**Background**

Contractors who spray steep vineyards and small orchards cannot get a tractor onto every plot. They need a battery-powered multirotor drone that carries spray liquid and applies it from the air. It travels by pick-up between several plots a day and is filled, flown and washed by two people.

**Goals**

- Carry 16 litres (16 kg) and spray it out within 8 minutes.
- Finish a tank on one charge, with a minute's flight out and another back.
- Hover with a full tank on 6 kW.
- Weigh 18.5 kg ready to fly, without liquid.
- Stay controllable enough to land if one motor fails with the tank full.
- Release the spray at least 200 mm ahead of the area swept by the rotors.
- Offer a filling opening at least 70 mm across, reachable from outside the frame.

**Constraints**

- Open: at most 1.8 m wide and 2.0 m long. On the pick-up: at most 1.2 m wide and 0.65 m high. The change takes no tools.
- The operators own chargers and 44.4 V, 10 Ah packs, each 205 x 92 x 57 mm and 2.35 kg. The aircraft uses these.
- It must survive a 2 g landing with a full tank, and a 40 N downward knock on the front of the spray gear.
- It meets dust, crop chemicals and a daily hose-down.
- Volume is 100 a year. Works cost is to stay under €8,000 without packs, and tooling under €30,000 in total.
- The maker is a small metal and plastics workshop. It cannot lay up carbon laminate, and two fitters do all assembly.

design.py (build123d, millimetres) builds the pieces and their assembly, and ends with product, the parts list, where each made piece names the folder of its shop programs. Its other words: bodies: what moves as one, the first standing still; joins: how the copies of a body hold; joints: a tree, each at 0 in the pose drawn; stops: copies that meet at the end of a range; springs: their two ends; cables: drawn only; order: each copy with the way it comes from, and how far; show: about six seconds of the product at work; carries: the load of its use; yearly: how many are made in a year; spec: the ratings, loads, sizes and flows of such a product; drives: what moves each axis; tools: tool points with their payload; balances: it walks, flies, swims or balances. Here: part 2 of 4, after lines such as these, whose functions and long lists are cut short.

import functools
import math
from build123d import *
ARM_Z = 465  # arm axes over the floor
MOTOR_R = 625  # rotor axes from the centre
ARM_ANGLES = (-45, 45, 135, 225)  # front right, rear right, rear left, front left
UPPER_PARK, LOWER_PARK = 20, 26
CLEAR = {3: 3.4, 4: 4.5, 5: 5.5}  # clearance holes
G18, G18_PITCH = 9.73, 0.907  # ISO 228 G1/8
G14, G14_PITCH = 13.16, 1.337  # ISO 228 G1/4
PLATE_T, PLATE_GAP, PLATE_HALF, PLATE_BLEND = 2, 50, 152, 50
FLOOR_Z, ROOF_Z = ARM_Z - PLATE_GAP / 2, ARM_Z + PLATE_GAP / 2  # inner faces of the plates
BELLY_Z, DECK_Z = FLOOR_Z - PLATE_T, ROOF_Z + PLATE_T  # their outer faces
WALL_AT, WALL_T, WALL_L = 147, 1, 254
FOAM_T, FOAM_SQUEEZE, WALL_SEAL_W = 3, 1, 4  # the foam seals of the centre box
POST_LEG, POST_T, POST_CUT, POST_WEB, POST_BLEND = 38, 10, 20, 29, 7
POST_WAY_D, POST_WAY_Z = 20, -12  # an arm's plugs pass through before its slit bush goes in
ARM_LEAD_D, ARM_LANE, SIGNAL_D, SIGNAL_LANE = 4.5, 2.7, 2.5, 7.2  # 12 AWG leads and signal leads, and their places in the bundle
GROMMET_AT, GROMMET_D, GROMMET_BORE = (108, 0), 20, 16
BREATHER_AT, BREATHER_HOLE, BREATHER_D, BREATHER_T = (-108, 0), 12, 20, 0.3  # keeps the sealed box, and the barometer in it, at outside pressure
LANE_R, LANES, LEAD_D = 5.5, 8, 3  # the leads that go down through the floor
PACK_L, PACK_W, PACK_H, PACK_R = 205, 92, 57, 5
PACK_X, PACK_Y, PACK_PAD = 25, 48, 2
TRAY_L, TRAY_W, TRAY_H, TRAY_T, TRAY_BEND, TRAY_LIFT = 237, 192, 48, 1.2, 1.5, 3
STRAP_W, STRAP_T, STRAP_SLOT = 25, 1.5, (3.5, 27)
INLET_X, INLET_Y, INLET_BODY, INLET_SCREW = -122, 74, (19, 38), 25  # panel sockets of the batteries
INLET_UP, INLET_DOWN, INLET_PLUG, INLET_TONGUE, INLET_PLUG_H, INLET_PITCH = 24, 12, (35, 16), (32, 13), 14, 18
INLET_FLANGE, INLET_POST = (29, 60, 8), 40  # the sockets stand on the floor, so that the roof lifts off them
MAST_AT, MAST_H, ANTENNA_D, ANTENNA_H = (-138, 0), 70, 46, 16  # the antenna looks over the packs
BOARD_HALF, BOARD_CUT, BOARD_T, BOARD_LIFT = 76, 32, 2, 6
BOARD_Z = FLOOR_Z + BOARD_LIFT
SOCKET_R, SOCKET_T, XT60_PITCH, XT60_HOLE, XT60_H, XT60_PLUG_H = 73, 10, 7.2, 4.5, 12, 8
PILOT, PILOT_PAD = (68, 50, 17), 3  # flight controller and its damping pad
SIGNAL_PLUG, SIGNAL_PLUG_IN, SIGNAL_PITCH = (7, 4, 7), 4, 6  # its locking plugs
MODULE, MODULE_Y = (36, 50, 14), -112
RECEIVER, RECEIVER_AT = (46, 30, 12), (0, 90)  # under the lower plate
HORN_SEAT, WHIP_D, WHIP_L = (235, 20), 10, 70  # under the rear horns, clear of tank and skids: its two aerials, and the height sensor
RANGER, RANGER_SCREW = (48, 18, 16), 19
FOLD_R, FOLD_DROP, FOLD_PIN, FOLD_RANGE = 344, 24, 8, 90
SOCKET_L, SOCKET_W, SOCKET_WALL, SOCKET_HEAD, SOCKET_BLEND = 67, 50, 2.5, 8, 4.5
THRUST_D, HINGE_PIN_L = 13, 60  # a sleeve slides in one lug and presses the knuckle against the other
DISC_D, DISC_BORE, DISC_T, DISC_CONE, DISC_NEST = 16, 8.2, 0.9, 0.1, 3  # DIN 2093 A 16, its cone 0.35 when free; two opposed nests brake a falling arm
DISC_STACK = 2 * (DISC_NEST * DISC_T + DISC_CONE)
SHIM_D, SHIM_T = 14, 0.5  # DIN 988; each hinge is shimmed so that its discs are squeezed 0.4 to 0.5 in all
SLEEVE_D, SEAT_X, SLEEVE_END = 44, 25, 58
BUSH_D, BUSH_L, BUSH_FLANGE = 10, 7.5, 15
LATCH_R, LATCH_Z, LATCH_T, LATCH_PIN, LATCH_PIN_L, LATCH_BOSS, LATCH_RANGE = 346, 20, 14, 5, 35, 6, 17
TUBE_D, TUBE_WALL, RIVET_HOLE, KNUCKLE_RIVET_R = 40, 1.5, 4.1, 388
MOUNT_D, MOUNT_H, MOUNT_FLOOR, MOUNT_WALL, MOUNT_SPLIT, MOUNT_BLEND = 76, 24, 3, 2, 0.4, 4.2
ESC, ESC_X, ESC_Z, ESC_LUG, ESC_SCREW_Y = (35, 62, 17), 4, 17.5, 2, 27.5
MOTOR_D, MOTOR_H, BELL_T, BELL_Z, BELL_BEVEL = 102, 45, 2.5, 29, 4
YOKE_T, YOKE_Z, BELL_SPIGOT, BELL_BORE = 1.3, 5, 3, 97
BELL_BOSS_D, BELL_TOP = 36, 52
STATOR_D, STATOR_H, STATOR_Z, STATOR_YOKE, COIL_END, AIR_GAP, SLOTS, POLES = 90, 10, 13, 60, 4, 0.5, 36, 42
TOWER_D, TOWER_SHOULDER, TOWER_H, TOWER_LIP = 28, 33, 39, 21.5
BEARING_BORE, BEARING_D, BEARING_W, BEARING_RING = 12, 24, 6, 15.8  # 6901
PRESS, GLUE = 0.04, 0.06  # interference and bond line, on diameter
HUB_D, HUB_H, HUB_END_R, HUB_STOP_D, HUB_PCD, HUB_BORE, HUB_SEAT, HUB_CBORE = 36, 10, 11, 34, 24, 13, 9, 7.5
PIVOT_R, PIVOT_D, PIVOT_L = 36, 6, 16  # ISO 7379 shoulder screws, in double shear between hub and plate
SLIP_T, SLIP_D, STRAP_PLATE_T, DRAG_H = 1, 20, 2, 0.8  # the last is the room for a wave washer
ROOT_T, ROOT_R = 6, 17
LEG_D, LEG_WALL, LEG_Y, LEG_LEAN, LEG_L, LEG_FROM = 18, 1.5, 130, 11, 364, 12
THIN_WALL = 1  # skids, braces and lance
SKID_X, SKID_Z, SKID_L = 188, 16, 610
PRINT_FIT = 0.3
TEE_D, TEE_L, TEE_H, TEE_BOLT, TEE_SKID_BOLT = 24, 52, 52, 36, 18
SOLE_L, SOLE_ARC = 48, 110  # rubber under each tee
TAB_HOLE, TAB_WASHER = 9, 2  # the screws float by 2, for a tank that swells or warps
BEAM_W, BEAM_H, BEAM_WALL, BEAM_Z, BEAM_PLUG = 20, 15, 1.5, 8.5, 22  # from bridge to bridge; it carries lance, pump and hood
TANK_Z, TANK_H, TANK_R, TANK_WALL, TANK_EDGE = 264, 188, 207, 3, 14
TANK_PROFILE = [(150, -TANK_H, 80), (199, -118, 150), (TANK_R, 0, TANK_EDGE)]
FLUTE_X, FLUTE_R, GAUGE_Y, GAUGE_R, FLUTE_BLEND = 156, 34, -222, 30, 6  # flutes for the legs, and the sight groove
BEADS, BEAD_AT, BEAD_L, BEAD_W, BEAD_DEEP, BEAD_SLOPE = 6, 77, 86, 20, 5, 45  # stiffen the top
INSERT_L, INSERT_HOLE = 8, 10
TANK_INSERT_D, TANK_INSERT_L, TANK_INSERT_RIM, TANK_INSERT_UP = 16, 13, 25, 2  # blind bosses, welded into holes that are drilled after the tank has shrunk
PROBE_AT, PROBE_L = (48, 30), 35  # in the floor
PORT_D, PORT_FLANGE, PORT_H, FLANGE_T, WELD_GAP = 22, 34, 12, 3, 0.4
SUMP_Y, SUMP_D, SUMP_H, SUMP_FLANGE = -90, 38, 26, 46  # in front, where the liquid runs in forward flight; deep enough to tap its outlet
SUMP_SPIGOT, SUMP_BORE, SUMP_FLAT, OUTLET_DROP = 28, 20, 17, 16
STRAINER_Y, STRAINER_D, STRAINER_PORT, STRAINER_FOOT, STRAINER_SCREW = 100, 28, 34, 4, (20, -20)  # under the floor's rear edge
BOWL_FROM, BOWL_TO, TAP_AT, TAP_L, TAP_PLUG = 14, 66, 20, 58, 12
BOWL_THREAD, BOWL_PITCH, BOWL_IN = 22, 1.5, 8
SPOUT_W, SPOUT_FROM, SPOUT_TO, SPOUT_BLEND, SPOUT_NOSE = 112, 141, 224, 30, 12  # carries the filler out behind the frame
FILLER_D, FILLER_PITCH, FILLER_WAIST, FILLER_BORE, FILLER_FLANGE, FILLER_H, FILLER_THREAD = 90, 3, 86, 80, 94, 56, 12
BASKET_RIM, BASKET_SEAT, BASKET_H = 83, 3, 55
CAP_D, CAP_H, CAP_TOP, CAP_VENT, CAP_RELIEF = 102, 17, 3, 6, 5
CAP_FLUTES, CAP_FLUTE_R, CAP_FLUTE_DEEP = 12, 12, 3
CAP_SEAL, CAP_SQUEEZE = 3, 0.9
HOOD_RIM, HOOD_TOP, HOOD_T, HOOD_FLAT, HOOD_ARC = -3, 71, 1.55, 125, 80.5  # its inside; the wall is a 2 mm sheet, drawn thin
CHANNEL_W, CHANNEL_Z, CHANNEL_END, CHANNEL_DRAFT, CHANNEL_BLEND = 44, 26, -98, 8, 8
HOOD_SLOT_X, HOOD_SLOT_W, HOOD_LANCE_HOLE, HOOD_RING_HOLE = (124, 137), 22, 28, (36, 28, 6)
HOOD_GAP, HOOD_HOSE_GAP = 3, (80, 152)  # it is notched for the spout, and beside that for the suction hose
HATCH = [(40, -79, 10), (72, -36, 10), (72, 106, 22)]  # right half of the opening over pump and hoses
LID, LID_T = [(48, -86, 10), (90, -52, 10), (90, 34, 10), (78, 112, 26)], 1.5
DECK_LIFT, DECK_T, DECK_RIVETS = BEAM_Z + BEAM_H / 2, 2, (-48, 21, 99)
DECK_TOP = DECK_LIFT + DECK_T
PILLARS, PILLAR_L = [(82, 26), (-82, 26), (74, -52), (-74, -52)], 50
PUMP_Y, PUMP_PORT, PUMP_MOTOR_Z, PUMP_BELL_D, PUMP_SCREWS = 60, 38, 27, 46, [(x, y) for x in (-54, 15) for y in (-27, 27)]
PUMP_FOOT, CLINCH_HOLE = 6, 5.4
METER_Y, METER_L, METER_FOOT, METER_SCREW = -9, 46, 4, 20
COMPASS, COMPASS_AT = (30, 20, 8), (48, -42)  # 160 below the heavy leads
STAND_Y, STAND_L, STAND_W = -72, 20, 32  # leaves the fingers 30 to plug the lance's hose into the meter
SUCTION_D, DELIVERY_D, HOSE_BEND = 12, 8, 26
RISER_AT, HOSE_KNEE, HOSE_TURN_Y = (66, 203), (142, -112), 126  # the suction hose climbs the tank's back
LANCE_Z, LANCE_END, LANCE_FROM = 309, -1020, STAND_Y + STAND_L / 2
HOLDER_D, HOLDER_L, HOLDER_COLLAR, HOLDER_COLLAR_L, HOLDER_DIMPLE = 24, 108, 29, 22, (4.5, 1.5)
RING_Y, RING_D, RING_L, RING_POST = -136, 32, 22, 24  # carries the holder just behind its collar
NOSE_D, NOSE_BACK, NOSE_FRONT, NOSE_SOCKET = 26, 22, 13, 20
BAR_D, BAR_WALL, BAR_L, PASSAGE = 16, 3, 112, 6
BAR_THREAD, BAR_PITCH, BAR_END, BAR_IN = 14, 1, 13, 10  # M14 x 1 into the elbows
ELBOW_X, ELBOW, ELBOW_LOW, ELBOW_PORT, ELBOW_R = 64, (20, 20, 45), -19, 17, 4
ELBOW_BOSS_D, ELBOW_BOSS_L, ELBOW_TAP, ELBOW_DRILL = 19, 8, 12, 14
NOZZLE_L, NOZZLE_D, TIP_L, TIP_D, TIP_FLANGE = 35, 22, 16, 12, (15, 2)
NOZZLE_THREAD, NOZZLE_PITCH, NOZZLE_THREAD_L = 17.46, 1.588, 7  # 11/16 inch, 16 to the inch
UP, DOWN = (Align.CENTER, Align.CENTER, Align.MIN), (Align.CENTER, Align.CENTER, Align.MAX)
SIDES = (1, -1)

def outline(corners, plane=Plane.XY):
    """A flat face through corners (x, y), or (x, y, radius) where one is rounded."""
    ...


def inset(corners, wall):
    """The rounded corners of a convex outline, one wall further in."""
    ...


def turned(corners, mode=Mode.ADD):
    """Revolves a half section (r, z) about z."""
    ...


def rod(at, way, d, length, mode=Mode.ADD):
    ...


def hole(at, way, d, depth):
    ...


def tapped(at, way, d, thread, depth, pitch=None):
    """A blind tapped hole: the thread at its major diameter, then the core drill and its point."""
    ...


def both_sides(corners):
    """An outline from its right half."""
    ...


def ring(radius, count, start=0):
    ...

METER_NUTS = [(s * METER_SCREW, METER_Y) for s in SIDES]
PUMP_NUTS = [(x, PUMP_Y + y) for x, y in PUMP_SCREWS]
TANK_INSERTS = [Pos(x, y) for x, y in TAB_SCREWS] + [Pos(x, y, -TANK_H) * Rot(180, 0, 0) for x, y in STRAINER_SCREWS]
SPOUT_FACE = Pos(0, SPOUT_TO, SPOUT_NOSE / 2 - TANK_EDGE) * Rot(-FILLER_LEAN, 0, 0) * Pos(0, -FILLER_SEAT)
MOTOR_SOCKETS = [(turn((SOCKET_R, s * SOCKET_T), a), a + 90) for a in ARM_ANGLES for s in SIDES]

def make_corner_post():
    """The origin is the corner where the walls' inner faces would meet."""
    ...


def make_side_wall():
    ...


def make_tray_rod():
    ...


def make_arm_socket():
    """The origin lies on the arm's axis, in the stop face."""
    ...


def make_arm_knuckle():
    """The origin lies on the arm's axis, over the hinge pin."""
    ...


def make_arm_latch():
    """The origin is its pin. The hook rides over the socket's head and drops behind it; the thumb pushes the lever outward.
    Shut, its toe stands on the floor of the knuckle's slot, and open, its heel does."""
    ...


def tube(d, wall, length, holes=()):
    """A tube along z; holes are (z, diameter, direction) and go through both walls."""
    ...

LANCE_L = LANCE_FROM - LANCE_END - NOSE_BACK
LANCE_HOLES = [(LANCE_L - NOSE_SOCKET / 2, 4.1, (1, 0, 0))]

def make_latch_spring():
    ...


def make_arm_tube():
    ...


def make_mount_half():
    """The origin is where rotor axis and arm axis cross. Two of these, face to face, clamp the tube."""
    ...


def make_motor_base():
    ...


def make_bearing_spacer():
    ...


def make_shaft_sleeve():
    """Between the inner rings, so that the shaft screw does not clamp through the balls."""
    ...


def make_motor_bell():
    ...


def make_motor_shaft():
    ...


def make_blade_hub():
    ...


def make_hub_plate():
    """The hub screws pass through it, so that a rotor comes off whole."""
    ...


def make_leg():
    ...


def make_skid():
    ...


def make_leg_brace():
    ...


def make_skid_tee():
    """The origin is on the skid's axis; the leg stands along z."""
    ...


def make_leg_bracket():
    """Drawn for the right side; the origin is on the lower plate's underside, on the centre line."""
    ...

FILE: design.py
# Tank

def spout_body(wall):
    """It is widest where the mould parts."""
    chin = Plane((0, SPOUT_TO, -SPOUT_NOSE / 2 - TANK_EDGE), z_dir=(0, 1, -1))
    with BuildPart() as spout:
        with BuildSketch():
            with Locations((0, (SPOUT_FROM + SPOUT_TO) / 2)):
                RectangleRounded(SPOUT_W - 2 * wall, SPOUT_TO - SPOUT_FROM - 2 * wall, SPOUT_BLEND - wall)
        extrude(amount=TANK_H, both=True)
        for face in (Plane(SPOUT_FACE), chin):
            split(bisect_by=face.offset(-wall), keep=Keep.BOTTOM)
        fillet([edge for face in spout.faces() if abs(face.normal_at().Z) > 0.1 for edge in face.edges()], FLUTE_BLEND - wall)
    return spout.part


@functools.cache
def tank_body(wall):
    """The tank's outside, or with a wall the room in it."""
    with BuildPart() as body:
        turned([(0, wall - TANK_H), *inset(both_sides(TANK_PROFILE), wall)[:len(TANK_PROFILE)], (0, -wall)])
        for x, y, r in [(s * FLUTE_X, t * LEG_Y, FLUTE_R) for s in SIDES for t in SIDES] + [(0, GAUGE_Y, GAUGE_R)]:
            with Locations(Location((x, y, 0), math.degrees(math.atan2(y, x)))):
                Cylinder(r + wall, 2 * TANK_H + 20, mode=Mode.SUBTRACT)
        fillet([e for f in body.faces().filter_by(GeomType.CYLINDER) for e in f.edges()], FLUTE_BLEND - wall)
        with BuildSketch(Plane.XY.offset(-wall)):
            with PolarLocations(BEAD_AT, BEADS, 30):
                SlotCenterToCenter(BEAD_L, BEAD_W + 2 * wall * math.tan(math.radians(45 - BEAD_SLOPE / 2)))
        extrude(amount=-BEAD_DEEP, taper=BEAD_SLOPE, mode=Mode.SUBTRACT)
        top = body.faces().filter_by(GeomType.PLANE).sort_by(Axis.Z)[-1]
        fillet([e for rim in top.inner_wires() if len(rim.edges()) > 2 for e in rim.edges()], FLUTE_BLEND - wall)
        add(spout_body(wall))
        fillet(body.edges(Select.NEW), TANK_WALL + wall)
    return body.part


def make_tank():
    with BuildPart() as tank:
        add(tank_body(0))
        add(tank_body(TANK_WALL), mode=Mode.SUBTRACT)
        for at, d in ((PROBE_AT, PORT_D), ((0, SUMP_Y), SUMP_SPIGOT)):
            hole((*at, -TANK_H - 1), (0, 0, 1), d + WELD_GAP, TANK_WALL + 2)
        for places, d in (([SPOUT_FACE], FILLER_WAIST), (TANK_INSERTS, TANK_INSERT_D)):
            with Locations(*places):
                Cylinder((d + WELD_GAP) / 2, 2 * TANK_WALL + 1, mode=Mode.SUBTRACT)
    return tank.part


def make_tank_port():
    """Spin-welded into the tank; tapped G1/4 (ISO 228) right through."""
    with BuildPart() as port:
        turned([(G14 / 2, -TANK_WALL), (PORT_D / 2, -TANK_WALL), (PORT_D / 2, 0), (PORT_FLANGE / 2, 0), (PORT_FLANGE / 2, FLANGE_T), (PORT_D / 2 + 2, FLANGE_T), (PORT_D / 2 + 2, PORT_H), (G14 / 2, PORT_H)])
    return port.part


def make_tank_sump():
    """Spin-welded under the floor, flush inside; z runs down, and the outlet is tapped G1/4 (ISO 228)."""
    with BuildPart() as sump:
        turned([(SUMP_BORE / 2, -TANK_WALL), (SUMP_SPIGOT / 2, -TANK_WALL), (SUMP_SPIGOT / 2, 0), (SUMP_FLANGE / 2, 0), (SUMP_FLANGE / 2, FLANGE_T), (SUMP_D / 2, FLANGE_T),
                (SUMP_D / 2, SUMP_H - 1.5), (SUMP_D / 2 - 1.5, SUMP_H), (0, SUMP_H), (0, SUMP_H - TANK_WALL), (SUMP_BORE / 2, SUMP_H - TANK_WALL)])
        with Locations((0, -SUMP_FLAT, FLANGE_T)):
            Box(SUMP_D, SUMP_D, SUMP_H, align=(Align.CENTER, Align.MAX, Align.MIN), mode=Mode.SUBTRACT)
        hole((0, 0, OUTLET_DROP), (0, -1, 0), G14, SUMP_D)
    return sump.part


def make_filler_neck():
    bore, waist, crest = FILLER_BORE / 2, FILLER_WAIST / 2, FILLER_D / 2
    with BuildPart() as neck:
        turned([(bore, -TANK_WALL), (waist, -TANK_WALL), (waist, 0), (FILLER_FLANGE / 2, 0), (FILLER_FLANGE / 2, FLANGE_T), (waist, FLANGE_T), (waist, FILLER_H - FILLER_THREAD - crest + waist),
                (crest, FILLER_H - FILLER_THREAD), (crest, FILLER_H - 1.5), (crest - 1.5, FILLER_H), (BASKET_RIM / 2, FILLER_H), (BASKET_RIM / 2, FILLER_H - BASKET_SEAT), (bore, FILLER_H - BASKET_SEAT)])
    return neck.part


def make_filler_cap():
    """z = 0 under its top, where the seal lies."""
    low, relief = CAP_TOP - CAP_H, FILLER_D / 2 + 0.5
    with BuildPart() as cap:
        turned([(CAP_VENT / 2, 0), (relief, 0), (relief, -CAP_RELIEF), (FILLER_D / 2, -CAP_RELIEF), (FILLER_D / 2, low), (CAP_D / 2, low), (CAP_D / 2, CAP_TOP - 1.5), (CAP_D / 2 - 1.5, CAP_TOP), (CAP_VENT / 2, CAP_TOP)])
        with PolarLocations(CAP_D / 2 + CAP_FLUTE_R - CAP_FLUTE_DEEP, CAP_FLUTES, 180 / CAP_FLUTES):
            Cylinder(CAP_FLUTE_R, 2 * CAP_H, mode=Mode.SUBTRACT)  # a grip for wet gloves
    return cap.part


def make_cap_seal():
    return tube(FILLER_D + 0.6, 6.3, CAP_SEAL)


@functools.cache
def hood_body(wall, below=0):
    """The room under the hood, or with a wall its outside."""
    radius, centre, low = HOOD_ARC + wall, HOOD_TOP - HOOD_ARC, HOOD_RIM - below
    rim = HOOD_FLAT + math.sqrt(radius ** 2 - (low - centre) ** 2)
    with BuildPart() as channel:
        side, end, floor = CHANNEL_W / 2 - wall, CHANNEL_END - wall, CHANNEL_Z + wall
        extrude(outline([(-side, -2 * TANK_R), (side, -2 * TANK_R), (side, end, CHANNEL_BLEND + 1 - wall), (-side, end, CHANNEL_BLEND + 1 - wall)], Plane.XY.offset(floor)), HOOD_TOP, taper=-CHANNEL_DRAFT)
        fillet(channel.faces().sort_by(Axis.Z)[0].edges().filter_by(lambda e: e.center().Y > -1.9 * TANK_R), CHANNEL_BLEND - wall)
    with BuildPart() as body:
        with BuildSketch(Plane.XZ):
            with BuildLine():
                Polyline((HOOD_FLAT, HOOD_TOP + wall), (0, HOOD_TOP + wall), (0, low), (rim, low))
                RadiusArc((rim, low), (HOOD_FLAT, HOOD_TOP + wall), -radius)
            make_face()
        revolve(axis=Axis.Z)
        add(channel.part, mode=Mode.SUBTRACT)
        lip = [e for e in body.edges() if sum(f.distance_to(e.position_at(0.5)) < 0.01 for f in channel.faces()) and e.position_at(0.5).Z > low + 1
               and abs(math.hypot(max(math.hypot(e.position_at(0.5).X, e.position_at(0.5).Y) - HOOD_FLAT, 0), e.position_at(0.5).Z - centre) - radius) < 0.01]
        fillet(lip, 3 + wall)
    return body.part


def hood_notch():
    side, front, (x, y) = SPOUT_W / 2 + HOOD_GAP, SPOUT_FROM - HOOD_GAP, HOOD_HOSE_GAP
    back = 2 * TANK_R - front
    return outline([(-side, back, 10), (-side, front, SPOUT_BLEND + HOOD_GAP), (side - 20, front, SPOUT_BLEND), (x, y, 10), (x, back, 10)])


def make_tank_hood():
    with BuildPart() as hood:
        add(hood_body(HOOD_T))
        add(hood_body(0, 1), mode=Mode.SUBTRACT)
        with BuildSketch():
            with Locations(*[(s * sum(HOOD_SLOT_X) / 2, t * LEG_Y) for s in SIDES for t in SIDES]):
                SlotCenterToCenter(HOOD_SLOT_X[1] - HOOD_SLOT_X[0], HOOD_SLOT_W)
            for places, d in (([GROMMET_AT], GROMMET_D), (PILLARS, CLEAR[5])):
                with Locations(*places):
                    Circle(d / 2)
            with Locations((0, RING_Y)):
                RectangleRounded(*HOOD_RING_HOLE)
            add(outline(both_sides(HATCH)))
        extrude(amount=2 * HOOD_TOP, mode=Mode.SUBTRACT)
        extrude(hood_notch(), 2 * HOOD_TOP, both=True, mode=Mode.SUBTRACT)
        hole((0, STAND_Y, LANCE_Z - TANK_Z), (0, -1, 0), HOOD_LANCE_HOLE, 40)
    return hood.part


def make_hood_lid():
    """It slides out to the left, between the leg brackets.."""
    with BuildPart() as lid:
        extrude(outline(both_sides(LID)), LID_T)
        with Locations(*PILLARS):
            Hole(CLEAR[5] / 2)
    return lid.part


def make_pump_plate():
    with BuildPart() as plate:
        extrude(outline([(-82, -60, 8), (82, -60, 8), (91, 34, 8), (25, 36, 10), (25, 106, 8), (-12, 106, 8), (-64, 94, 8), (-64, 40, 10), (-91, 34, 8)]), DECK_T)
        for places, d in ((PILLARS, CLEAR[5]), ([(0, y) for y in DECK_RIVETS], RIVET_HOLE), (PUMP_NUTS + METER_NUTS, CLINCH_HOLE), ([(-54, -16), (54, -4)], 44), ([(-30, 60)], 34)):
            with Locations(*places):
                Hole(d / 2)
    return plate.part


# Lance

STAND_H = LANCE_Z - TANK_Z - DECK_TOP


def make_lance_stand():
    """It straddles the beam and holds the lance's rear end down. The origin is on the lance's axis.."""
    half, beam, top = STAND_W / 2, TANK_Z + BEAM_Z - LANCE_Z, HOOD_TOP - 1 - (LANCE_Z - TANK_Z)
    with BuildPart() as stand:
        extrude(outline(both_sides([(half, beam - BEAM_H / 2, 1), (half, 10, 12), (7, top, 2)]), Plane.XZ), STAND_L / 2, both=True)
        with Locations((0, 0, beam)):
            Box(BEAM_W + PRINT_FIT, STAND_L, BEAM_H, mode=Mode.SUBTRACT)
        hole((0, -STAND_L, 0), (0, 1, 0), HOLDER_D + PRINT_FIT, 2 * STAND_L)
        chamfer([e for e in stand.edges().filter_by(GeomType.CIRCLE) if abs(e.radius - (HOLDER_D + PRINT_FIT) / 2) < 0.01], 1)
        hole((0, 0, 0), (0, 0, 1), 5, top)
        hole((-half, 0, beam), (1, 0, 0), CLEAR[4], STAND_W)
    return stand.part


def make_lance_holder():
    """Bonded on the lance's rear end; z runs forward."""
    bore, body, collar = (LEG_D + 0.1) / 2, HOLDER_D / 2, HOLDER_COLLAR / 2
    with BuildPart() as holder:
        turned([(bore, 0), (body - 1, 0), (body, 1), (body, HOLDER_L - HOLDER_COLLAR_L), (collar, HOLDER_L - HOLDER_COLLAR_L), (collar, HOLDER_L - 3), (collar - 3, HOLDER_L), (bore, HOLDER_L)])
        hole((0, body, LANCE_FROM - STAND_Y), (0, -1, 0), *HOLDER_DIMPLE)
    return holder.part


def make_lance_tube():
    return tube(LEG_D, THIN_WALL, LANCE_L, LANCE_HOLES)


PORT_TAP, PORT_DRILL = 8, 11


def make_lance_head():
    """The origin is on the nozzle bar's axis; z runs forward. With its two screws out, it draws off the lance with the hose."""
    socket, body, end = (LEG_D + 0.1) / 2, NOSE_D / 2, -NOSE_BACK - NOSE_SOCKET
    with BuildPart() as head:
        turned([(0, -NOSE_BACK), (socket, -NOSE_BACK), (socket, end + 0.5), (socket + 0.5, end), (body - 2, end), (body, end + 2), (body, NOSE_FRONT - 2), (body - 2, NOSE_FRONT), (0, NOSE_FRONT)])
        tapped((0, 0, -NOSE_BACK), (0, 0, 1), G18, PORT_TAP, PORT_DRILL, G18_PITCH)
        hole((0, 0, 0), (0, 0, -1), PASSAGE, NOSE_BACK)
        hole((-NOSE_D, 0, 0), (1, 0, 0), BAR_D + 0.1, 2 * NOSE_D)
        hole((-NOSE_D, 0, end + NOSE_SOCKET / 2), (1, 0, 0), 4, 2 * NOSE_D)
    return head.part


def make_nozzle_bar():
    bore, crest = BAR_D / 2 - BAR_WALL, BAR_THREAD / 2
    end = [(bore, 0), (crest - 0.6, 0), (crest, 0.6), (crest, BAR_END), (BAR_D / 2, BAR_END + 1)]
    with BuildPart() as bar:
        turned(end + [(r, BAR_L - z) for r, z in reversed(end)])
        hole((0, 0, BAR_L / 2), (0, 1, 0), PASSAGE, BAR_D)
    return bar.part


def make_nozzle_elbow():
    """The origin is on the bar's axis; the nozzle points along x."""
    half = ELBOW[0] / 2
    with BuildPart() as elbow:
        with BuildSketch(Plane.YZ):
            with Locations((0, ELBOW_LOW + ELBOW[2] / 2)):
                RectangleRounded(ELBOW[1], ELBOW[2], ELBOW_R - 1.5)
        extrude(amount=half, both=True)
        rod((-half, 0, 0), (-1, 0, 0), ELBOW_BOSS_D, ELBOW_BOSS_L)
        hole((-half - ELBOW_BOSS_L, 0, 0), (1, 0, 0), BAR_THREAD, ELBOW_TAP)
        hole((-half - ELBOW_BOSS_L, 0, 0), (1, 0, 0), BAR_THREAD - BAR_PITCH, ELBOW_DRILL)
        hole((-half, 0, 0), (1, 0, 0), PASSAGE + 2, half + 1)
        hole((half, 0, ELBOW_PORT), (-1, 0, 0), G14, PORT_TAP)
        hole((half, 0, ELBOW_PORT), (-1, 0, 0), 11.8, half + 2)
        tapped((0, 0, ELBOW_LOW), (0, 0, 1), G18, PORT_TAP, PORT_DRILL - 1, G18_PITCH)
        hole((0, 0, ELBOW_LOW), (0, 0, 1), PASSAGE, ELBOW_PORT - ELBOW_LOW)
    return elbow.part


# Standard parts

def key_socket(z, flats, depth):
    extrude(outline(ring(flats / math.sqrt(3), 6), Plane.XY.offset(z)), -depth, mode=Mode.SUBTRACT)


@functools.cache
def make_button_screw(d, length):
    """ISO 7380"""
    head, high, key = {3: (5.7, 1.65, 2), 4: (7.6, 2.2, 2.5), 5: (9.5, 2.75, 3)}[d]
    with BuildPart() as screw:
        turned([(0, -length), (0.38 * d, -length), (d / 2, 0.12 * d - length), (d / 2, 0), (head / 2, 0), (head / 2, 0.15 * high), (0.45 * head, 0.4 * high), (0.2 * head, high), (0, high)])
        key_socket(high, key, 0.6 * high)
    return screw.part


@functools.cache
def make_cap_screw(d, length):
    """ISO 4762"""
    head, key = {3: (5.5, 2.5), 4: (7, 3), 5: (8.5, 4)}[d]
    with BuildPart() as screw:
        turned([(0, -length), (0.38 * d, -length), (d / 2, 0.12 * d - length), (d / 2, 0), (head / 2, 0), (head / 2, 0.9 * d), (0.45 * head, d), (0, d)])
        key_socket(d, key, 0.55 * d)
    return screw.part


def make_set_screw(d, length):
    """ISO 4026"""
    with BuildPart() as screw:
        turned([(0, -length), (0.38 * d, -length), (d / 2, 0.12 * d - length), (d / 2, 0), (0, 0)])
        key_socket(0, d / 2, 0.39 * length)
    return screw.part


def make_shoulder_screw(d, length):
    """ISO 7379, the shoulder at the middle of f9; z = 0 at the shoulder's end."""
    thread, long, neck, head, high, key = {6: (5, 9.5, 3.86, 10, 4.5, 3), 8: (6, 11, 4.58, 13, 5.5, 4)}[d]
    with BuildPart() as screw:
        turned([(0, -long), (thread / 2 - 0.5, -long), (thread / 2, 0.5 - long), (thread / 2, -2.4), (neck / 2, -2.4), (neck / 2, 0), (d / 2 - 0.015, 0), (d / 2 - 0.015, length), (head / 2, length),
                (head / 2, length + high - 0.4), (head / 2 - 0.4, length + high), (0, length + high)])
        key_socket(length + high, key, 0.55 * high)
    return screw.part


@functools.cache
def make_lock_nut(d):
    """ISO 10511"""
    flats, hexagon, high = {3: (5.5, 2.4, 3.9), 4: (7, 3.2, 5), 5: (8, 4.7, 6.2), 6: (10, 5.2, 7)}[d]
    with BuildPart() as nut:
        extrude(outline(ring(flats / math.sqrt(3), 6)), hexagon)
        turned([(0, hexagon), (0.47 * flats, hexagon), (0.4 * flats, high), (0, high)])
        Hole(d / 2)
    return nut.part


def make_clinch_nut():
    """M4; z = 0 on the sheet."""
    with BuildPart() as nut:
        turned([(2, -0.9), (CLINCH_HOLE / 2, -0.9), (CLINCH_HOLE / 2, 0), (3.95, 0), (3.95, 2), (2, 2)])
    return nut.part


def make_washer(bore, d, thick):
    return tube(d, (d - bore) / 2, thick)


def make_insert(d, length):
    with BuildPart() as insert:
        turned([(d / 2, 0), (d / 2, -length), (d / 2 + 0.5, -length), (d / 2 + 0.5, 0)])
    return insert.part


def make_tank_insert():
    """z = 0 under its flange."""
    body, rim = TANK_INSERT_D / 2, TANK_INSERT_RIM / 2
    with BuildPart() as insert:
        turned([(0, -TANK_INSERT_L), (body, -TANK_INSERT_L, 2), (body, 0), (rim, 0), (rim, TANK_INSERT_UP), (0, TANK_INSERT_UP)])
        hole((0, 0, TANK_INSERT_UP), (0, 0, -1), 5, INSERT_HOLE)
    return insert.part


def make_dowel(d, length):
    """ISO 2338"""
    with BuildPart() as pin:
        Cylinder(d / 2, length, align=UP)
        chamfer(pin.edges().filter_by(GeomType.CIRCLE), d / 10)
    return pin.part


def make_blind_rivet(walls, curve=0.2):
    grip = walls + curve
    with BuildPart() as rivet:
        turned([(0, -grip - 4), (2.1, -grip - 4), (2.9, -grip - 1.6), (2.7, -grip - 0.2), (2, -grip), (2, 0), (4.2, 0), (4.2, 0.6), (2.7, 1.4), (1.2, 1.7), (1.2, 0.5), (0, 0.5)])
    return rivet.part


def make_hinge_bush():
    with BuildPart() as bush:
        turned([(FOLD_PIN / 2 + 0.025, 1), (FOLD_PIN / 2 + 0.025, 1 - BUSH_L), (BUSH_D / 2 - 0.3, 1 - BUSH_L), (BUSH_D / 2, 1.8 - BUSH_L), (BUSH_D / 2, 0), (BUSH_FLANGE / 2, 0), (BUSH_FLANGE / 2, 1)])
    return bush.part


def make_bearing_inner():
    return tube(BEARING_RING, (BEARING_RING - BEARING_BORE) / 2, BEARING_W)


def make_bearing_outer():
    with BuildPart() as outer:
        seal, lip = BEARING_RING / 2 + 0.05, 10.2
        turned([(seal, 0.3), (lip, 0.3), (lip, 0), (BEARING_D / 2, 0), (BEARING_D / 2, BEARING_W), (lip, BEARING_W), (lip, BEARING_W - 0.3), (seal, BEARING_W - 0.3)])
    return outer.part


def make_disc_spring():
    """z = 0 at its inner edge."""
    with BuildPart() as spring:
        turned([(DISC_BORE / 2, 0), (DISC_D / 2, DISC_CONE), (DISC_D / 2, DISC_CONE + DISC_T), (DISC_BORE / 2, DISC_T)])
    return spring.part


def make_box_breather():
    with BuildPart() as breather:
        Cylinder(BREATHER_D / 2, BREATHER_T, align=UP)
    return breather.part


def make_grommet(d, bore, panel):
    with BuildPart() as grommet:
        rim, lip = d / 2 + 2.5, 2 if d > 10 else 1.5
        turned([(bore / 2, lip, 0.4), (bore / 2, -panel - lip, 0.4), (rim, -panel - lip, 0.7), (rim, -panel), (d / 2, -panel), (d / 2, 0), (rim, 0), (rim, lip, 0.7)])
    return grommet.part


def make_frame_grommet():
    with BuildPart() as grommet:
        add(make_grommet(GROMMET_D, GROMMET_BORE, PLATE_T))
        Cylinder(GROMMET_BORE / 2, PLATE_T, align=DOWN)
        with PolarLocations(LANE_R, LANES):
            Hole(LEAD_D / 2)
    return grommet.part


def make_cable_bush(d, bore, length):
    """Rubber, 0.3 larger than its hole; z = 0 under its collar."""
    with BuildPart() as bush:
        turned([(bore / 2, 1.2, 0.5), (bore / 2, -length, 0.4), (d / 2 + 0.15, -length, 0.4), (d / 2 + 0.15, 0), (d / 2 + 1.2, 0), (d / 2 + 1.2, 1.2, 0.5)])
    return bush.part


def make_post_bush():
    r = POST_WAY_D / 2
    with BuildPart() as bush:
        turned([(0, 1.2), (0, -10), (r + 0.15, -10, 0.4), (r + 0.15, 0), (r + 1.2, 0), (r + 1.2, 1.2, 0.5)])
        with GridLocations(2 * ARM_LANE, 2 * ARM_LANE, 2, 2):
            Hole(ARM_LEAD_D / 2)
        with GridLocations(2 * SIGNAL_LANE, 0, 2, 1):
            Hole(SIGNAL_D / 2)
    return bush.part


def make_standoff(length, stud, d=5):
    """Hexagon, male and female; z = 0 at the stud's root."""
    with BuildPart() as standoff:
        extrude(outline(ring({3: 5.5, 5: 8}[d] / math.sqrt(3), 6)), length)
        Cylinder(d / 2, stud, align=DOWN)
        hole((0, 0, length), (0, 0, -1), d, 10)
    return standoff.part


def make_wall_seal():
    """Stuck to a plate; the wall's edge sinks into it, and its ends press on the posts."""
    with BuildPart() as seal:
        Box(WALL_L, FOAM_T, WALL_SEAL_W, align=UP)
    return seal.part


def make_skid_sole():
    """Bent round the tee; the origin is on the skid's axis."""
    with BuildPart() as sole:
        with BuildSketch(Plane.YZ.rotated((0, -SOLE_ARC / 2, 0))):
            with Locations((0, -SKID_Z)):
                Rectangle(SOLE_L, SKID_Z - TEE_D / 2, align=(Align.CENTER, Align.MIN))
        revolve(axis=Axis.Y, revolution_arc=SOLE_ARC)
    return sole.part


def make_skid_plug():
    bore = LEG_D / 2 - THIN_WALL
    ribs = [p for k in (1, 2, 3, 4) for p in ((bore - 1.2, 0.9 - 2.4 * k), (bore + 0.2, 0.9 - 2.4 * k), (bore + 0.2, -2.4 * k), (bore - 1.2, -2.4 * k))]
    with BuildPart() as plug:
        turned([(0, 0), (0, 3), (LEG_D / 2, 3, 1.2), (LEG_D / 2, 0), (bore - 1.2, 0), *ribs, (bore - 1.2, -11), (bore - 2.4, -11), (bore - 2.4, 0)])
    return plug.part


def make_screw_plug(d, length, collar):
    with BuildPart() as plug:
        turned([(0, -length), (d / 2 - 0.6, -length), (d / 2, 0.6 - length), (d / 2, 0), (collar / 2, 0), (collar / 2, 3, 1), (0, 3)])
        key_socket(3, 5, 5)
    return plug.part


def make_cap_vent():
    """A duckbill that lets air in and no liquid out."""
    neck = CAP_VENT / 2 + 0.15
    with BuildPart() as vent:
        turned([(1.5, CAP_TOP + 1.2), (1.5, -2), (0.4, -8), (0.9, -8), (2.6, -1.5), (4, 0), (neck, 0), (neck, CAP_TOP), (4.5, CAP_TOP), (4.5, CAP_TOP + 1.2, 0.6)])
    return vent.part


# Bought units

def make_stator():
    """Laminated core on its spider."""
    with BuildPart() as core:
        with BuildSketch(Plane.XY.offset(STATOR_Z)):
            Circle(STATOR_D / 2)
            with PolarLocations(STATOR_D / 2 - 6, SLOTS):
                Rectangle(12.5, 2.4, mode=Mode.SUBTRACT)
            Circle(STATOR_YOKE / 2, mode=Mode.SUBTRACT)
            with PolarLocations(STATOR_YOKE / 4 + 0.5, 6, 30):
                Rectangle(STATOR_YOKE / 2, 3)
            Circle(TOWER_SHOULDER / 2)
            Circle((TOWER_D + GLUE) / 2, mode=Mode.SUBTRACT)
        extrude(amount=STATOR_H)
    return core.part


COIL_R = (STATOR_D / 2 - 11.5, STATOR_D / 2 - 1.5)


def make_windings():
    """The end turns of the 36 coils, and the wire in the slots."""
    with BuildPart() as coils:
        for z, s in ((STATOR_Z, -1), (STATOR_Z + STATOR_H, 1)):
            turned([(COIL_R[0], z), (COIL_R[1], z), (COIL_R[1], z + s * COIL_END, 2), (COIL_R[0], z + s * COIL_END, 2)])
        with BuildSketch(Plane.XY.offset(STATOR_Z)):
            with PolarLocations(sum(COIL_R) / 2, SLOTS):
                Rectangle(COIL_R[1] - COIL_R[0] - 1, 2.2)
        extrude(amount=STATOR_H)
    return coils.part


def make_magnet_ring():
    yoke = MOTOR_D / 2 - YOKE_T
    with BuildPart() as rotor:
        with BuildSketch(Plane.XY.offset(STATOR_Z - 1)):
            Circle(yoke + 0.5)
            Circle(STATOR_D / 2 + AIR_GAP, mode=Mode.SUBTRACT)
            with PolarLocations(STATOR_D / 2 + 1, POLES):
                Rectangle(4, 1.2, mode=Mode.SUBTRACT)
        extrude(amount=STATOR_H + 2)
        turned([(yoke, YOKE_Z), (MOTOR_D / 2, YOKE_Z), (MOTOR_D / 2, BELL_Z), (yoke, BELL_Z)])
    return rotor.part


def make_speed_controller():
    """Potted on an aluminium plate; z = 0 on the mount's land."""
    with BuildPart() as esc:
        with BuildSketch():
            RectangleRounded(ESC[0], ESC[1], 7)
        extrude(amount=-ESC[2])
        for s in SIDES:
            hole((0, s * ESC_SCREW_Y, 0), (0, 0, -1), CLEAR[3], ESC_LUG)
            hole((0, s * (ESC_SCREW_Y + 1), -ESC_LUG), (0, 0, -1), 9, ESC[2])
    return esc.part


def case(size, ports=()):
    """A small electronics case with plug recesses (x, y, length along x, length along y) in its sides."""
    with BuildPart() as unit:
        with BuildSketch():
            RectangleRounded(size[0], size[1], 3)
        extrude(amount=size[2])
        chamfer(unit.faces().sort_by(Axis.Z)[-1].edges(), 1)
        for x, y, long, wide in ports:
            with Locations((x, y, size[2] / 2)):
                Box(long, wide, 6, mode=Mode.SUBTRACT)
    return unit.part


def plug_outline(grip=0):
    """The keyed section of the signal plugs."""
    return xt_outline(SIGNAL_PLUG[0] + grip, SIGNAL_PLUG[1] + grip, -SIGNAL_PLUG_IN)


def pilot_port(east, north, along):
    """A socket in the side of the flight controller that faces this way."""
    at = (east * PILOT[0] / 2, along) if east else (along, north * PILOT[1] / 2)
    return Plane((*at, PILOT[2] / 2), (0, 0, 1), (east, north, 0)).location


PILOT_PORTS = {
    **{f"motor {2 * i + j + 1}": pilot_port(0, north, east * (24 - s * east * north * SIGNAL_PITCH / 2))
       for i, (east, north) in enumerate(((1, -1), (1, 1), (-1, 1), (-1, -1))) for j, s in enumerate(SIDES)},
    **{name: pilot_port(1, 0, (k - 2.5) * SIGNAL_PITCH) for k, name in enumerate(("compass", "meter", "pump", "probe", "receiver", "height"))},
    "supply": pilot_port(0, -1, 0), "voltage": pilot_port(0, -1, -2 * SIGNAL_PITCH), "antenna": pilot_port(-1, 0, 0)}


def make_flight_controller():
    with BuildPart() as pilot:
        add(case(PILOT))
        for port in PILOT_PORTS.values():
            extrude(port * plug_outline(), SIGNAL_PLUG_IN, mode=Mode.SUBTRACT)
    return pilot.part


def make_signal_plug():
    with BuildPart() as plug:
        extrude(plug_outline(PRESS), SIGNAL_PLUG[2])
    return plug.part


def make_controller_pad():
    with BuildPart() as pad:
        with BuildSketch():
            RectangleRounded(PILOT[0] - 6, PILOT[1] - 6, 3)
        extrude(amount=PILOT_PAD)
    return pad.part


def make_power_module():
    return case(MODULE, [(-MODULE[0] / 2, 0, 2, 38)])


def make_receiver():
    return case(RECEIVER, [(0, RECEIVER[1] / 2, 16, 2)])


def make_compass():
    return case(COMPASS)


def make_radio_aerial():
    """A sleeve dipole on a stalk; its lead leaves the foot."""
    with BuildPart() as aerial:
        turned([(0, 0), (WHIP_D / 2, 0), (WHIP_D / 2, 16), (3.5, 20), (3, WHIP_L, 2.5), (0, WHIP_L)])
        hole((0, 0, 0), (0, 0, 1), 4, 8)
    return aerial.part

def make_height_sensor():
    """z = 0 under the lower plate; it looks down between tank and skid."""
    with BuildPart() as sensor:
        with BuildSketch():
            SlotOverall(RANGER[0], RANGER[1])
        extrude(amount=-RANGER[2])
        for s in SIDES:
            hole((s * RANGER_SCREW, 0, 0), (0, 0, -1), 3, 6)
            hole((s * 8, 0, -RANGER[2]), (0, 0, 1), 12, 1.5)
    return sensor.part


def make_antenna():
    with BuildPart() as antenna:
        turned([(0, 0), (ANTENNA_D / 2, 0, 2), (ANTENNA_D / 2 - 1, ANTENNA_H, 6), (0, ANTENNA_H)])
        hole((0, 0, 0), (0, 0, 1), 5, 8)
    return antenna.part


def xt_outline(long, wide, z=0):
    """The keyed section of the power connectors."""
    x, y, cut = long / 2, wide / 2, wide / 3
    return outline([(-x, -y), (x - cut, -y), (x, cut - y), (x, y - cut), (x - cut, y), (-x, y)], Plane.XY.offset(z))


def make_motor_socket():
    """XT60; z = 0 on the board."""
    with BuildPart() as socket:
        extrude(xt_outline(15.8, 8.3), XT60_H)
        extrude(xt_outline(13.8, 6.3, XT60_H), -7, mode=Mode.SUBTRACT)
        for s in SIDES:
            rod((s * XT60_PITCH / 2, 0, 0), (0, 0, -1), XT60_HOLE - 0.2, BOARD_T + 1)
    return socket.part


def make_motor_plug():
    with BuildPart() as plug:
        extrude(xt_outline(15.8, 8.3), XT60_PLUG_H)
        extrude(xt_outline(13.8 + PRESS, 6.3 + PRESS), -6.5)
    return plug.part


def make_battery_socket():
    """In a flanged holder; z = 0 under the upper plate."""
    with BuildPart() as socket:
        with BuildSketch(Plane.XY.offset(-INLET_DOWN)):
            RectangleRounded(INLET_BODY[1], INLET_BODY[0], 2)
        extrude(amount=INLET_DOWN + PLATE_T + INLET_UP)
        with BuildSketch(Plane.XY.offset(INLET_POST - PLATE_GAP)):
            RectangleRounded(INLET_FLANGE[1], INLET_FLANGE[0], 6)
            with Locations(*[(s * INLET_SCREW, 0) for s in SIDES]):
                Circle(1.5, mode=Mode.SUBTRACT)
        extrude(amount=INLET_FLANGE[2])
        extrude(xt_outline(*INLET_TONGUE, PLATE_T + INLET_UP), -12, mode=Mode.SUBTRACT)
    return socket.part


def make_socket_seal():
    """Between a battery socket's flange and the upper plate"""
    with BuildPart() as seal:
        with BuildSketch():
            RectangleRounded(INLET_BODY[1] + 9, INLET_BODY[0] + 9, 5)
            RectangleRounded(INLET_BODY[1], INLET_BODY[0], 2, mode=Mode.SUBTRACT)
        extrude(amount=FOAM_T)
    return seal.part


def make_battery_plug():
    with BuildPart() as plug:
        extrude(xt_outline(*INLET_PLUG), INLET_PLUG_H)
        extrude(xt_outline(*[size + PRESS for size in INLET_TONGUE]), -11)
    return plug.part


def make_battery():
    with BuildPart() as pack:
        Box(PACK_L, PACK_W, PACK_H, align=UP)
        fillet(pack.edges(), PACK_R)
    return pack.part


def make_battery_pad():
    """Foam under a pack"""
    with BuildPart() as pad:
        with BuildSketch():
            RectangleRounded(PACK_L - 2 * PACK_R, PACK_W - 2 * PACK_R, 3)
        extrude(amount=PACK_PAD)
    return pad.part


def make_battery_strap():
    x, low, r = PACK_L / 2, -TRAY_T - PACK_PAD, PACK_R
    with BuildPart() as strap:
        extrude(outline([(-x - STRAP_T, low - STRAP_T, STRAP_T), (x + STRAP_T, low - STRAP_T, STRAP_T), (x + STRAP_T, PACK_H + STRAP_T, r + STRAP_T), (-x - STRAP_T, PACK_H + STRAP_T, r + STRAP_T)], Plane.XZ),
                STRAP_W / 2, both=True)
        with Locations((-x + 30, 0, PACK_H + STRAP_T)):
            Box(36, STRAP_W, STRAP_T, align=UP)  # the hook and loop end
        extrude(outline([(-x, low), (x, low), (x, PACK_H, r), (-x, PACK_H, r)], Plane.XZ), STRAP_W, both=True, mode=Mode.SUBTRACT)
    return strap.part


HOSE_IN = 12  # depth of the push-in ports
PUMP_BELL_X = (-101, -72)


def make_pump():
    """123 x 76 x 52; the origin is under its head, on the pump plate. The inlet faces +y."""
    with BuildPart() as pump:
        extrude(outline([(-63, -32, 6), (22, -32, 6), (22, 32, 6), (-63, 32, 6)]), PUMP_FOOT)
        extrude(outline([(-22, -22, 5), (22, -22, 5), (22, 22, 5), (-22, 22, 5)]), 52)  # valve head
        extrude(outline([(-18, 0), (18, 0), (22, PUMP_MOTOR_Z + 22, 20), (-22, PUMP_MOTOR_Z + 22, 20)], Plane.YZ.offset(-20)), 43, (-1, 0, 0))  # crank case
        rod((-60, 0, PUMP_MOTOR_Z), (-1, 0, 0), PUMP_BELL_D, 11)
        rod((-60, 0, PUMP_MOTOR_Z), (-1, 0, 0), PUMP_BELL_D - 7, 36)  # stator
        rod((22, -8, 38), (1, 0, 0), 16, 6)  # cap of the bypass valve
        hole((PUMP_BELL_X[0], 0, PUMP_MOTOR_Z), (1, 0, 0), 8.05, 40)
        for s, d in ((1, SUCTION_D), (-1, DELIVERY_D)):
            rod((0, 0, STAND_H), (0, s, 0), d + 8, PUMP_PORT)
            hole((0, s * PUMP_PORT, STAND_H), (0, -s, 0), d - PRESS, HOSE_IN)
        hole((0, -PUMP_PORT, STAND_H), (0, 1, 0), PASSAGE, 2 * PUMP_PORT)
        for x, y in PUMP_SCREWS:
            hole((x, y, 0), (0, 0, 1), CLEAR[4], PUMP_FOOT)
    return pump.part


def make_pump_rotor():
    """z runs from the bell's closed end toward the pump."""
    long, r = PUMP_BELL_X[1] - PUMP_BELL_X[0], PUMP_BELL_D / 2
    with BuildPart() as rotor:
        turned([(0, 0), (r, 0, 3), (r, long), (r - 3, long), (r - 3, 3), (6, 3), (6, 5), (4, 5), (4, 39), (0, 39)])
    return rotor.part


def push_in_port(at, way, d):
    """The mouth of a push-in port, with its lead-in."""
    with Locations(Plane(at, z_dir=way)):
        Cylinder((d - PRESS) / 2, HOSE_IN, align=UP, mode=Mode.SUBTRACT)
        Cone(d / 2 + 1, d / 2 - 1, 2, align=UP, mode=Mode.SUBTRACT)


def make_flow_meter():
    """The origin is on the pump plate, under its middle."""
    with BuildPart() as meter:
        with BuildSketch():
            SlotCenterToCenter(2 * METER_SCREW, 14)
            with GridLocations(2 * METER_SCREW, 0, 2, 1):
                Circle(CLEAR[4] / 2, mode=Mode.SUBTRACT)
        extrude(amount=METER_FOOT)
        rod((0, 0, 0), (0, 0, 1), 12, STAND_H)
        rod((0, 0, STAND_H - 11), (0, 0, 1), 28, 24)
        rod((0, -METER_L / 2, STAND_H), (0, 1, 0), 16, METER_L)
        hole((0, -METER_L / 2, STAND_H), (0, 1, 0), PASSAGE, METER_L)
        for s in SIDES:
            push_in_port((0, s * METER_L / 2, STAND_H), (0, -s, 0), DELIVERY_D)
    return meter.part


def make_level_probe():
    with BuildPart() as probe:
        extrude(outline(ring(11, 6)), 6)
        turned([(0, 14), (7, 14, 1), (7, 0), (G14 / 2, 0), (G14 / 2, -8), (4, -8), (4, -PROBE_L, 3), (0, -PROBE_L)])
    return probe.part


def make_filler_basket():
    """z = 0 under its rim."""
    rim, top, low = BASKET_RIM / 2 - 0.2, FILLER_BORE / 2 - 0.3, FILLER_BORE / 2 - 6
    with BuildPart() as basket:
        turned([(0, -BASKET_H), (low, -BASKET_H), (top, -8), (top, 0), (rim, 0), (rim, 2), (top - 1.2, 2), (top - 1.2, -8), (low - 1.2, 1.2 - BASKET_H), (0, 1.2 - BASKET_H)])
        with Locations((0, 0, 4 - BASKET_H)):
            with PolarLocations(low, 8):
                Box(16, 20, BASKET_H - 14, align=UP, mode=Mode.SUBTRACT)
    return basket.part


def make_line_strainer():
    """Its head; the origin is where the ports' axes cross. The inlet faces -y, the outlet x and the bowl y."""
    x, y = STRAINER_SCREW
    with BuildPart() as head:
        rod((0, -BOWL_FROM, 0), (0, 1, 0), STRAINER_D, 2 * BOWL_FROM)
        extrude(outline(both_sides([(x + 7, y - 7, 5), (x + 7, y + 6, 5), (6, 6, 2)]), Plane.XY.offset(OUTLET_DROP - TANK_INSERT_UP)), -STRAINER_FOOT)
        for way in (Vector(0, -1, 0), Vector(1, 0, 0)):
            rod((0, 0, 0), way, SUCTION_D + 7, STRAINER_PORT)
        for way in (Vector(0, -1, 0), Vector(1, 0, 0)):
            hole((0, 0, 0), way, 8, STRAINER_PORT)
            push_in_port(way * STRAINER_PORT, -way, SUCTION_D)
        hole((0, -8, 0), (0, 1, 0), BOWL_THREAD, STRAINER_D)
        for s in SIDES:
            hole((s * x, y, 0), (0, 0, 1), 6, OUTLET_DROP)
    return head.part


def make_strainer_bowl():
    """Along z; it unscrews by hand with the screen. The screen is left off"""
    r, crest, mouth = STRAINER_D / 2, BOWL_THREAD / 2, BOWL_FROM - BOWL_IN
    with BuildPart() as bowl:
        turned([(crest - 2, mouth), (crest, mouth), (crest, BOWL_FROM), (r, BOWL_FROM), (r - 1, BOWL_TO, 3), (G14 / 2, BOWL_TO), (G14 / 2, BOWL_TO - 9), (crest - 2, BOWL_TO - 9)])
        for x, y in ring(r - 0.5, 8, 22.5):
            rod((x, y, BOWL_FROM + 2), (0, 0, 1), 3, 36)  # ribs
    return bowl.part


def make_drain_tap():
    """G1/4, along z, with a hose tail; the handle stands toward y."""
    with BuildPart() as tap:
        extrude(outline(ring(10, 6)), 6)
        turned([(0, -8), (G14 / 2, -8), (G14 / 2, 6), (7.5, 6), (7.5, 2 * TAP_AT - 6), (5, 2 * TAP_AT - 6), (5, TAP_L - 7), (5.8, TAP_L - 7), (4.8, TAP_L), (0, TAP_L)])
        rod((0, -10, TAP_AT), (0, 1, 0), TAP_PLUG + 7, 22)
        hole((0, 0, -8), (0, 0, 1), 7, TAP_L + 8)
        hole((0, -7, TAP_AT), (0, 1, 0), TAP_PLUG + 0.05, 20)
    return tap.part


def make_tap_handle():
    """With its plug, shut; z runs up its axis from the bore."""
    with BuildPart() as handle:
        rod((0, 0, -7), (0, 0, 1), TAP_PLUG, 22)
        with BuildSketch(Plane.XY.offset(13)):
            SlotOverall(38, 7)
        extrude(amount=10)
        hole((-TAP_PLUG, 0, 0), (1, 0, 0), 7, 2 * TAP_PLUG)
    return handle.part


FITTING_H = 21


def make_sump_fitting():
    """Push-in, G1/4."""
    with BuildPart() as fitting:
        extrude(outline(ring(11, 6)), 8)
        turned([(0, -7), (G14 / 2, -7), (G14 / 2, 0), (9, 0), (9, FITTING_H), (0, FITTING_H)])
        Hole(4)
        push_in_port((0, 0, FITTING_H), (0, 0, -1), SUCTION_D)
    return fitting.part


def make_lance_fitting():
    """Push-in, G1/8, with a round body."""
    with BuildPart() as fitting:
        turned([(3, -6), (G18 / 2, -6), (G18 / 2, 0), (6.9, 0), (6.9, FITTING_H - 2.5), (6, FITTING_H - 2.5), (6, FITTING_H), ((DELIVERY_D - PRESS) / 2, FITTING_H), ((DELIVERY_D - PRESS) / 2, FITTING_H - HOSE_IN), (3, FITTING_H - HOSE_IN)])
    return fitting.part


OUTLET_Z = -TANK_H - OUTLET_DROP
SUMP_HOSE_FROM, SUMP_HOSE_TO = SUMP_Y + SUMP_FLAT + FITTING_H - HOSE_IN, STRAINER_Y - STRAINER_PORT + HOSE_IN


def make_sump_hose():
    return tube(SUCTION_D, 2, SUMP_HOSE_TO - SUMP_HOSE_FROM)


def make_suction_hose():
    """From the strainer to the pump, in the tank's axes."""
    (x, y), high, start = RISER_AT, LANCE_Z - TANK_Z, (STRAINER_PORT - HOSE_IN, STRAINER_Y, OUTLET_Z)
    with BuildPart() as hose:
        with BuildLine() as path:
            FilletPolyline(start, (x, STRAINER_Y, OUTLET_Z), (x, HOSE_KNEE[0], OUTLET_Z), (x, y, HOSE_KNEE[1]), (x, y, high), (x, HOSE_TURN_Y, high), (0, HOSE_TURN_Y, high),
                           (0, PUMP_Y + PUMP_PORT - HOSE_IN, high), radius=HOSE_BEND)
        with BuildSketch(Plane(start, z_dir=(1, 0, 0))):
            Circle(SUCTION_D / 2)
            Circle(SUCTION_D / 2 - 2, mode=Mode.SUBTRACT)
        sweep(path=path.wire())
    return hose.part


LINK_FROM, LINK_TO = PUMP_Y - PUMP_PORT + HOSE_IN, METER_Y + METER_L / 2 - HOSE_IN
FEED_FROM, FEED_TO = METER_Y - METER_L / 2 + HOSE_IN, LANCE_END + NOSE_BACK + FITTING_H - HOSE_IN


def make_link_hose():
    return tube(DELIVERY_D, 1.25, LINK_FROM - LINK_TO)


def make_lance_hose():
    return tube(DELIVERY_D, 1.25, FEED_FROM - FEED_TO)


def make_nozzle_body():
    """G1/4, along z, with the anti-drip valve's cap toward y."""
    root = NOZZLE_L - NOZZLE_THREAD_L - 1
    with BuildPart() as body:
        extrude(outline(ring(11, 6)), 6)
        turned([(0, -7), (G14 / 2, -7), (G14 / 2, 6), (8, 6), (8, root), (NOZZLE_THREAD / 2, root), (NOZZLE_THREAD / 2, NOZZLE_L), (0, NOZZLE_L)])
        rod((0, 0, 17), (0, 1, 0), 14, 11)
        rod((0, 10.5, 17), (0, 1, 0), 20, 8)
        hole((0, 0, -7), (0, 0, 1), PASSAGE, NOZZLE_L + 7)
    return body.part


def make_nozzle_cap():
    """It clamps the tip's flange at any angle; z = 0 on the body's face."""
    flange, thick = TIP_FLANGE
    with BuildPart() as cap:
        turned([(NOZZLE_THREAD / 2, -NOZZLE_THREAD_L), (NOZZLE_D / 2, -NOZZLE_THREAD_L), (NOZZLE_D / 2, thick + 2, 1.5), (TIP_D / 2 + 0.2, thick + 2), (TIP_D / 2 + 0.2, thick),
                (flange / 2 + 0.3, thick), (flange / 2 + 0.3, 0.6), (NOZZLE_THREAD / 2, 0.6)])
    return cap.part


def make_nozzle_tip():
    flange, thick = TIP_FLANGE
    with BuildPart() as tip:
        turned([(PASSAGE / 2, 0), (flange / 2, 0), (flange / 2, thick), (TIP_D / 2, thick), (TIP_D / 2, 9), (4, TIP_L, 2), (1, TIP_L), (1, 11), (PASSAGE / 2, 6)])
        with Locations((0, 0, TIP_L)):
            Box(12, 1.2, 4, mode=Mode.SUBTRACT)  # the slot that spreads the fan
    return tip.part


# Places

def facing(at, way, across=None):
    """A place whose z points along way."""
    return Plane(at, x_dir=across, z_dir=way).location


FLIP = Rot(180, 0, 0)
ARMS = [Rot(0, 0, a) * Pos(0, 0, ARM_Z) for a in ARM_ANGLES]
MOUNTS = [arm * Pos(MOTOR_R, 0, 0) * side for arm in ARMS for side in (Location(), FLIP)]  # upper, lower
MOTORS = [mount * Pos(0, 0, MOUNT_H) for mount in MOUNTS]
ROTORS = [motor * Rot(0, 0, -LOWER_PARK if k % 2 else UPPER_PARK) for k, motor in enumerate(MOTORS)]
HANDS = [1 if (k // 2 + k) % 2 else -1 for k in range(8)]  # 1: anticlockwise from above
PIVOTS = [rotor * Rot(0, 0, a) * Pos(PIVOT_R, 0, BELL_TOP + HUB_H) for rotor in ROTORS for a in (0, 180)]
BLADES = [pivot * Pos(0, 0, SLIP_T + ROOT_T / 2) * (FLIP if k // 2 % 2 else Location()) for k, pivot in enumerate(PIVOTS)]
SIDE_TURNS = [Location(), Rot(0, 0, 180)]  # right, left
CORNERS = [side * Pos(0, t * LEG_Y, 0) for side in SIDE_TURNS for t in SIDES]  # rear right, front right, front left, rear left
LEGS = [corner * Location((SKID_X, 0, SKID_Z), (0, -LEG_LEAN, 0)) for corner in CORNERS]
OUTWARD = [Location(), Rot(0, 0, 180)] * 2  # turns a leg's y away from the tank
SKIDS = [side * Location((SKID_X, 0, SKID_Z), (0, -LEG_LEAN, 0)) for side in SIDE_TURNS]
WALLS = [Rot(0, 0, 90 * k) * facing((0, -WALL_AT, ARM_Z), (0, -1, 0), (1, 0, 0)) for k in range(4)]
TANK = Pos(0, 0, TANK_Z)
DECK = TANK * Pos(0, 0, DECK_TOP)
FORWARD = lambda y: facing((0, y, LANCE_Z), (0, -1, 0), (1, 0, 0))
ELBOWS = [Pos(0, LANCE_END, LANCE_Z) * side * Pos(ELBOW_X, 0, 0) for side in SIDE_TURNS]
NOZZLES = [elbow * facing((ELBOW[0] / 2, 0, ELBOW_PORT), (1, 0, 0), (0, 1, 0)) for elbow in ELBOWS]
INLETS = [Location((INLET_X, s * INLET_Y, ROOF_Z), s * 90) for s in SIDES]
SOCKETS = [Location((*at, BOARD_Z + BOARD_T), angle) for at, angle in MOTOR_SOCKETS]
POST_FACE_R = (2 * WALL_AT - POST_CUT) / math.sqrt(2)
PILOT_Z = BOARD_Z + BOARD_T + PILOT_PAD
FILLER = TANK * SPOUT_FACE
CAP = FILLER * Pos(0, 0, FILLER_H + CAP_SEAL - CAP_SQUEEZE)
REARWARD = lambda y: TANK * facing((0, y, OUTLET_Z), (0, 1, 0), (-1, 0, 0))
TAP = TANK * Pos(0, STRAINER_Y + BOWL_TO + TAP_AT, OUTLET_Z)
HINGES = [arm * facing((FOLD_R, 0, -FOLD_DROP), (0, 1, 0)) for arm in ARMS]
SHIM_SEAT = HINGE_PIN_L - SHIM_T - SOCKET_W / 2
DISCS = [Pos(0, 0, SHIM_SEAT - DISC_STACK / 2) * side * Pos(0, 0, k * DISC_T - DISC_STACK / 2) for side in (Location(), FLIP) for k in range(DISC_NEST)]
PORTS = {name: Pos(0, 0, PILOT_Z) * port for name, port in PILOT_PORTS.items()}
SENSOR = Rot(0, 0, ARM_ANGLES[1]) * Pos(*HORN_SEAT, BELLY_Z)
STAND_TOP = TANK_Z + HOOD_TOP - 1

if __name__ == "__main__":
    post, wall, socket, knuckle, latch, spring, arm_tube = make_corner_post(), make_side_wall(), make_arm_socket(), make_arm_knuckle(), make_arm_latch(), make_latch_spring(), make_arm_tube()
    mount, base, spacer, bell, shaft, hub, hub_plate = make_mount_half(), make_motor_base(), make_bearing_spacer(), make_motor_bell(), make_motor_shaft(), make_blade_hub(), make_hub_plate()
    leg, skid, brace, tee, sole, bracket, elbow = make_leg(), make_skid(), make_leg_brace(), make_skid_tee(), make_skid_sole(), make_leg_bracket(), make_nozzle_elbow()
    stator, windings, magnets, esc, inner, outer = make_stator(), make_windings(), make_magnet_ring(), make_speed_controller(), make_bearing_inner(), make_bearing_outer()
    knuckle_rivet, mount_rivet, sleeve, clinch = make_blind_rivet((SLEEVE_D - TUBE_D) / 2 + TUBE_WALL), make_blind_rivet(TUBE_WALL), make_shaft_sleeve(), make_clinch_nut()
    bush, hinge_pin, pivot_pin, dowel = make_hinge_bush(), make_shoulder_screw(FOLD_PIN, HINGE_PIN_L), make_shoulder_screw(PIVOT_D, PIVOT_L), make_dowel(LATCH_PIN, LATCH_PIN_L)
    slip, large_washer, thick_washer, hinge_washer = make_washer(6.4, SLIP_D, SLIP_T), make_washer(5.3, 15, 1.2), make_washer(5.3, 15, TAB_WASHER), make_washer(6.4, 12, 1.6)
    board_spacer, tray_spacer, deck_spacer = make_washer(3.2, 6, BOARD_LIFT), make_washer(4.3, 8, TRAY_LIFT), make_washer(5.3, 10, HOOD_TOP - PILLAR_L - DECK_TOP)
    insert4, insert5, pillar, plug, tray_rod = make_insert(4, INSERT_L), make_insert(5, INSERT_L), make_standoff(PILLAR_L, 14), make_skid_plug(), make_tray_rod()
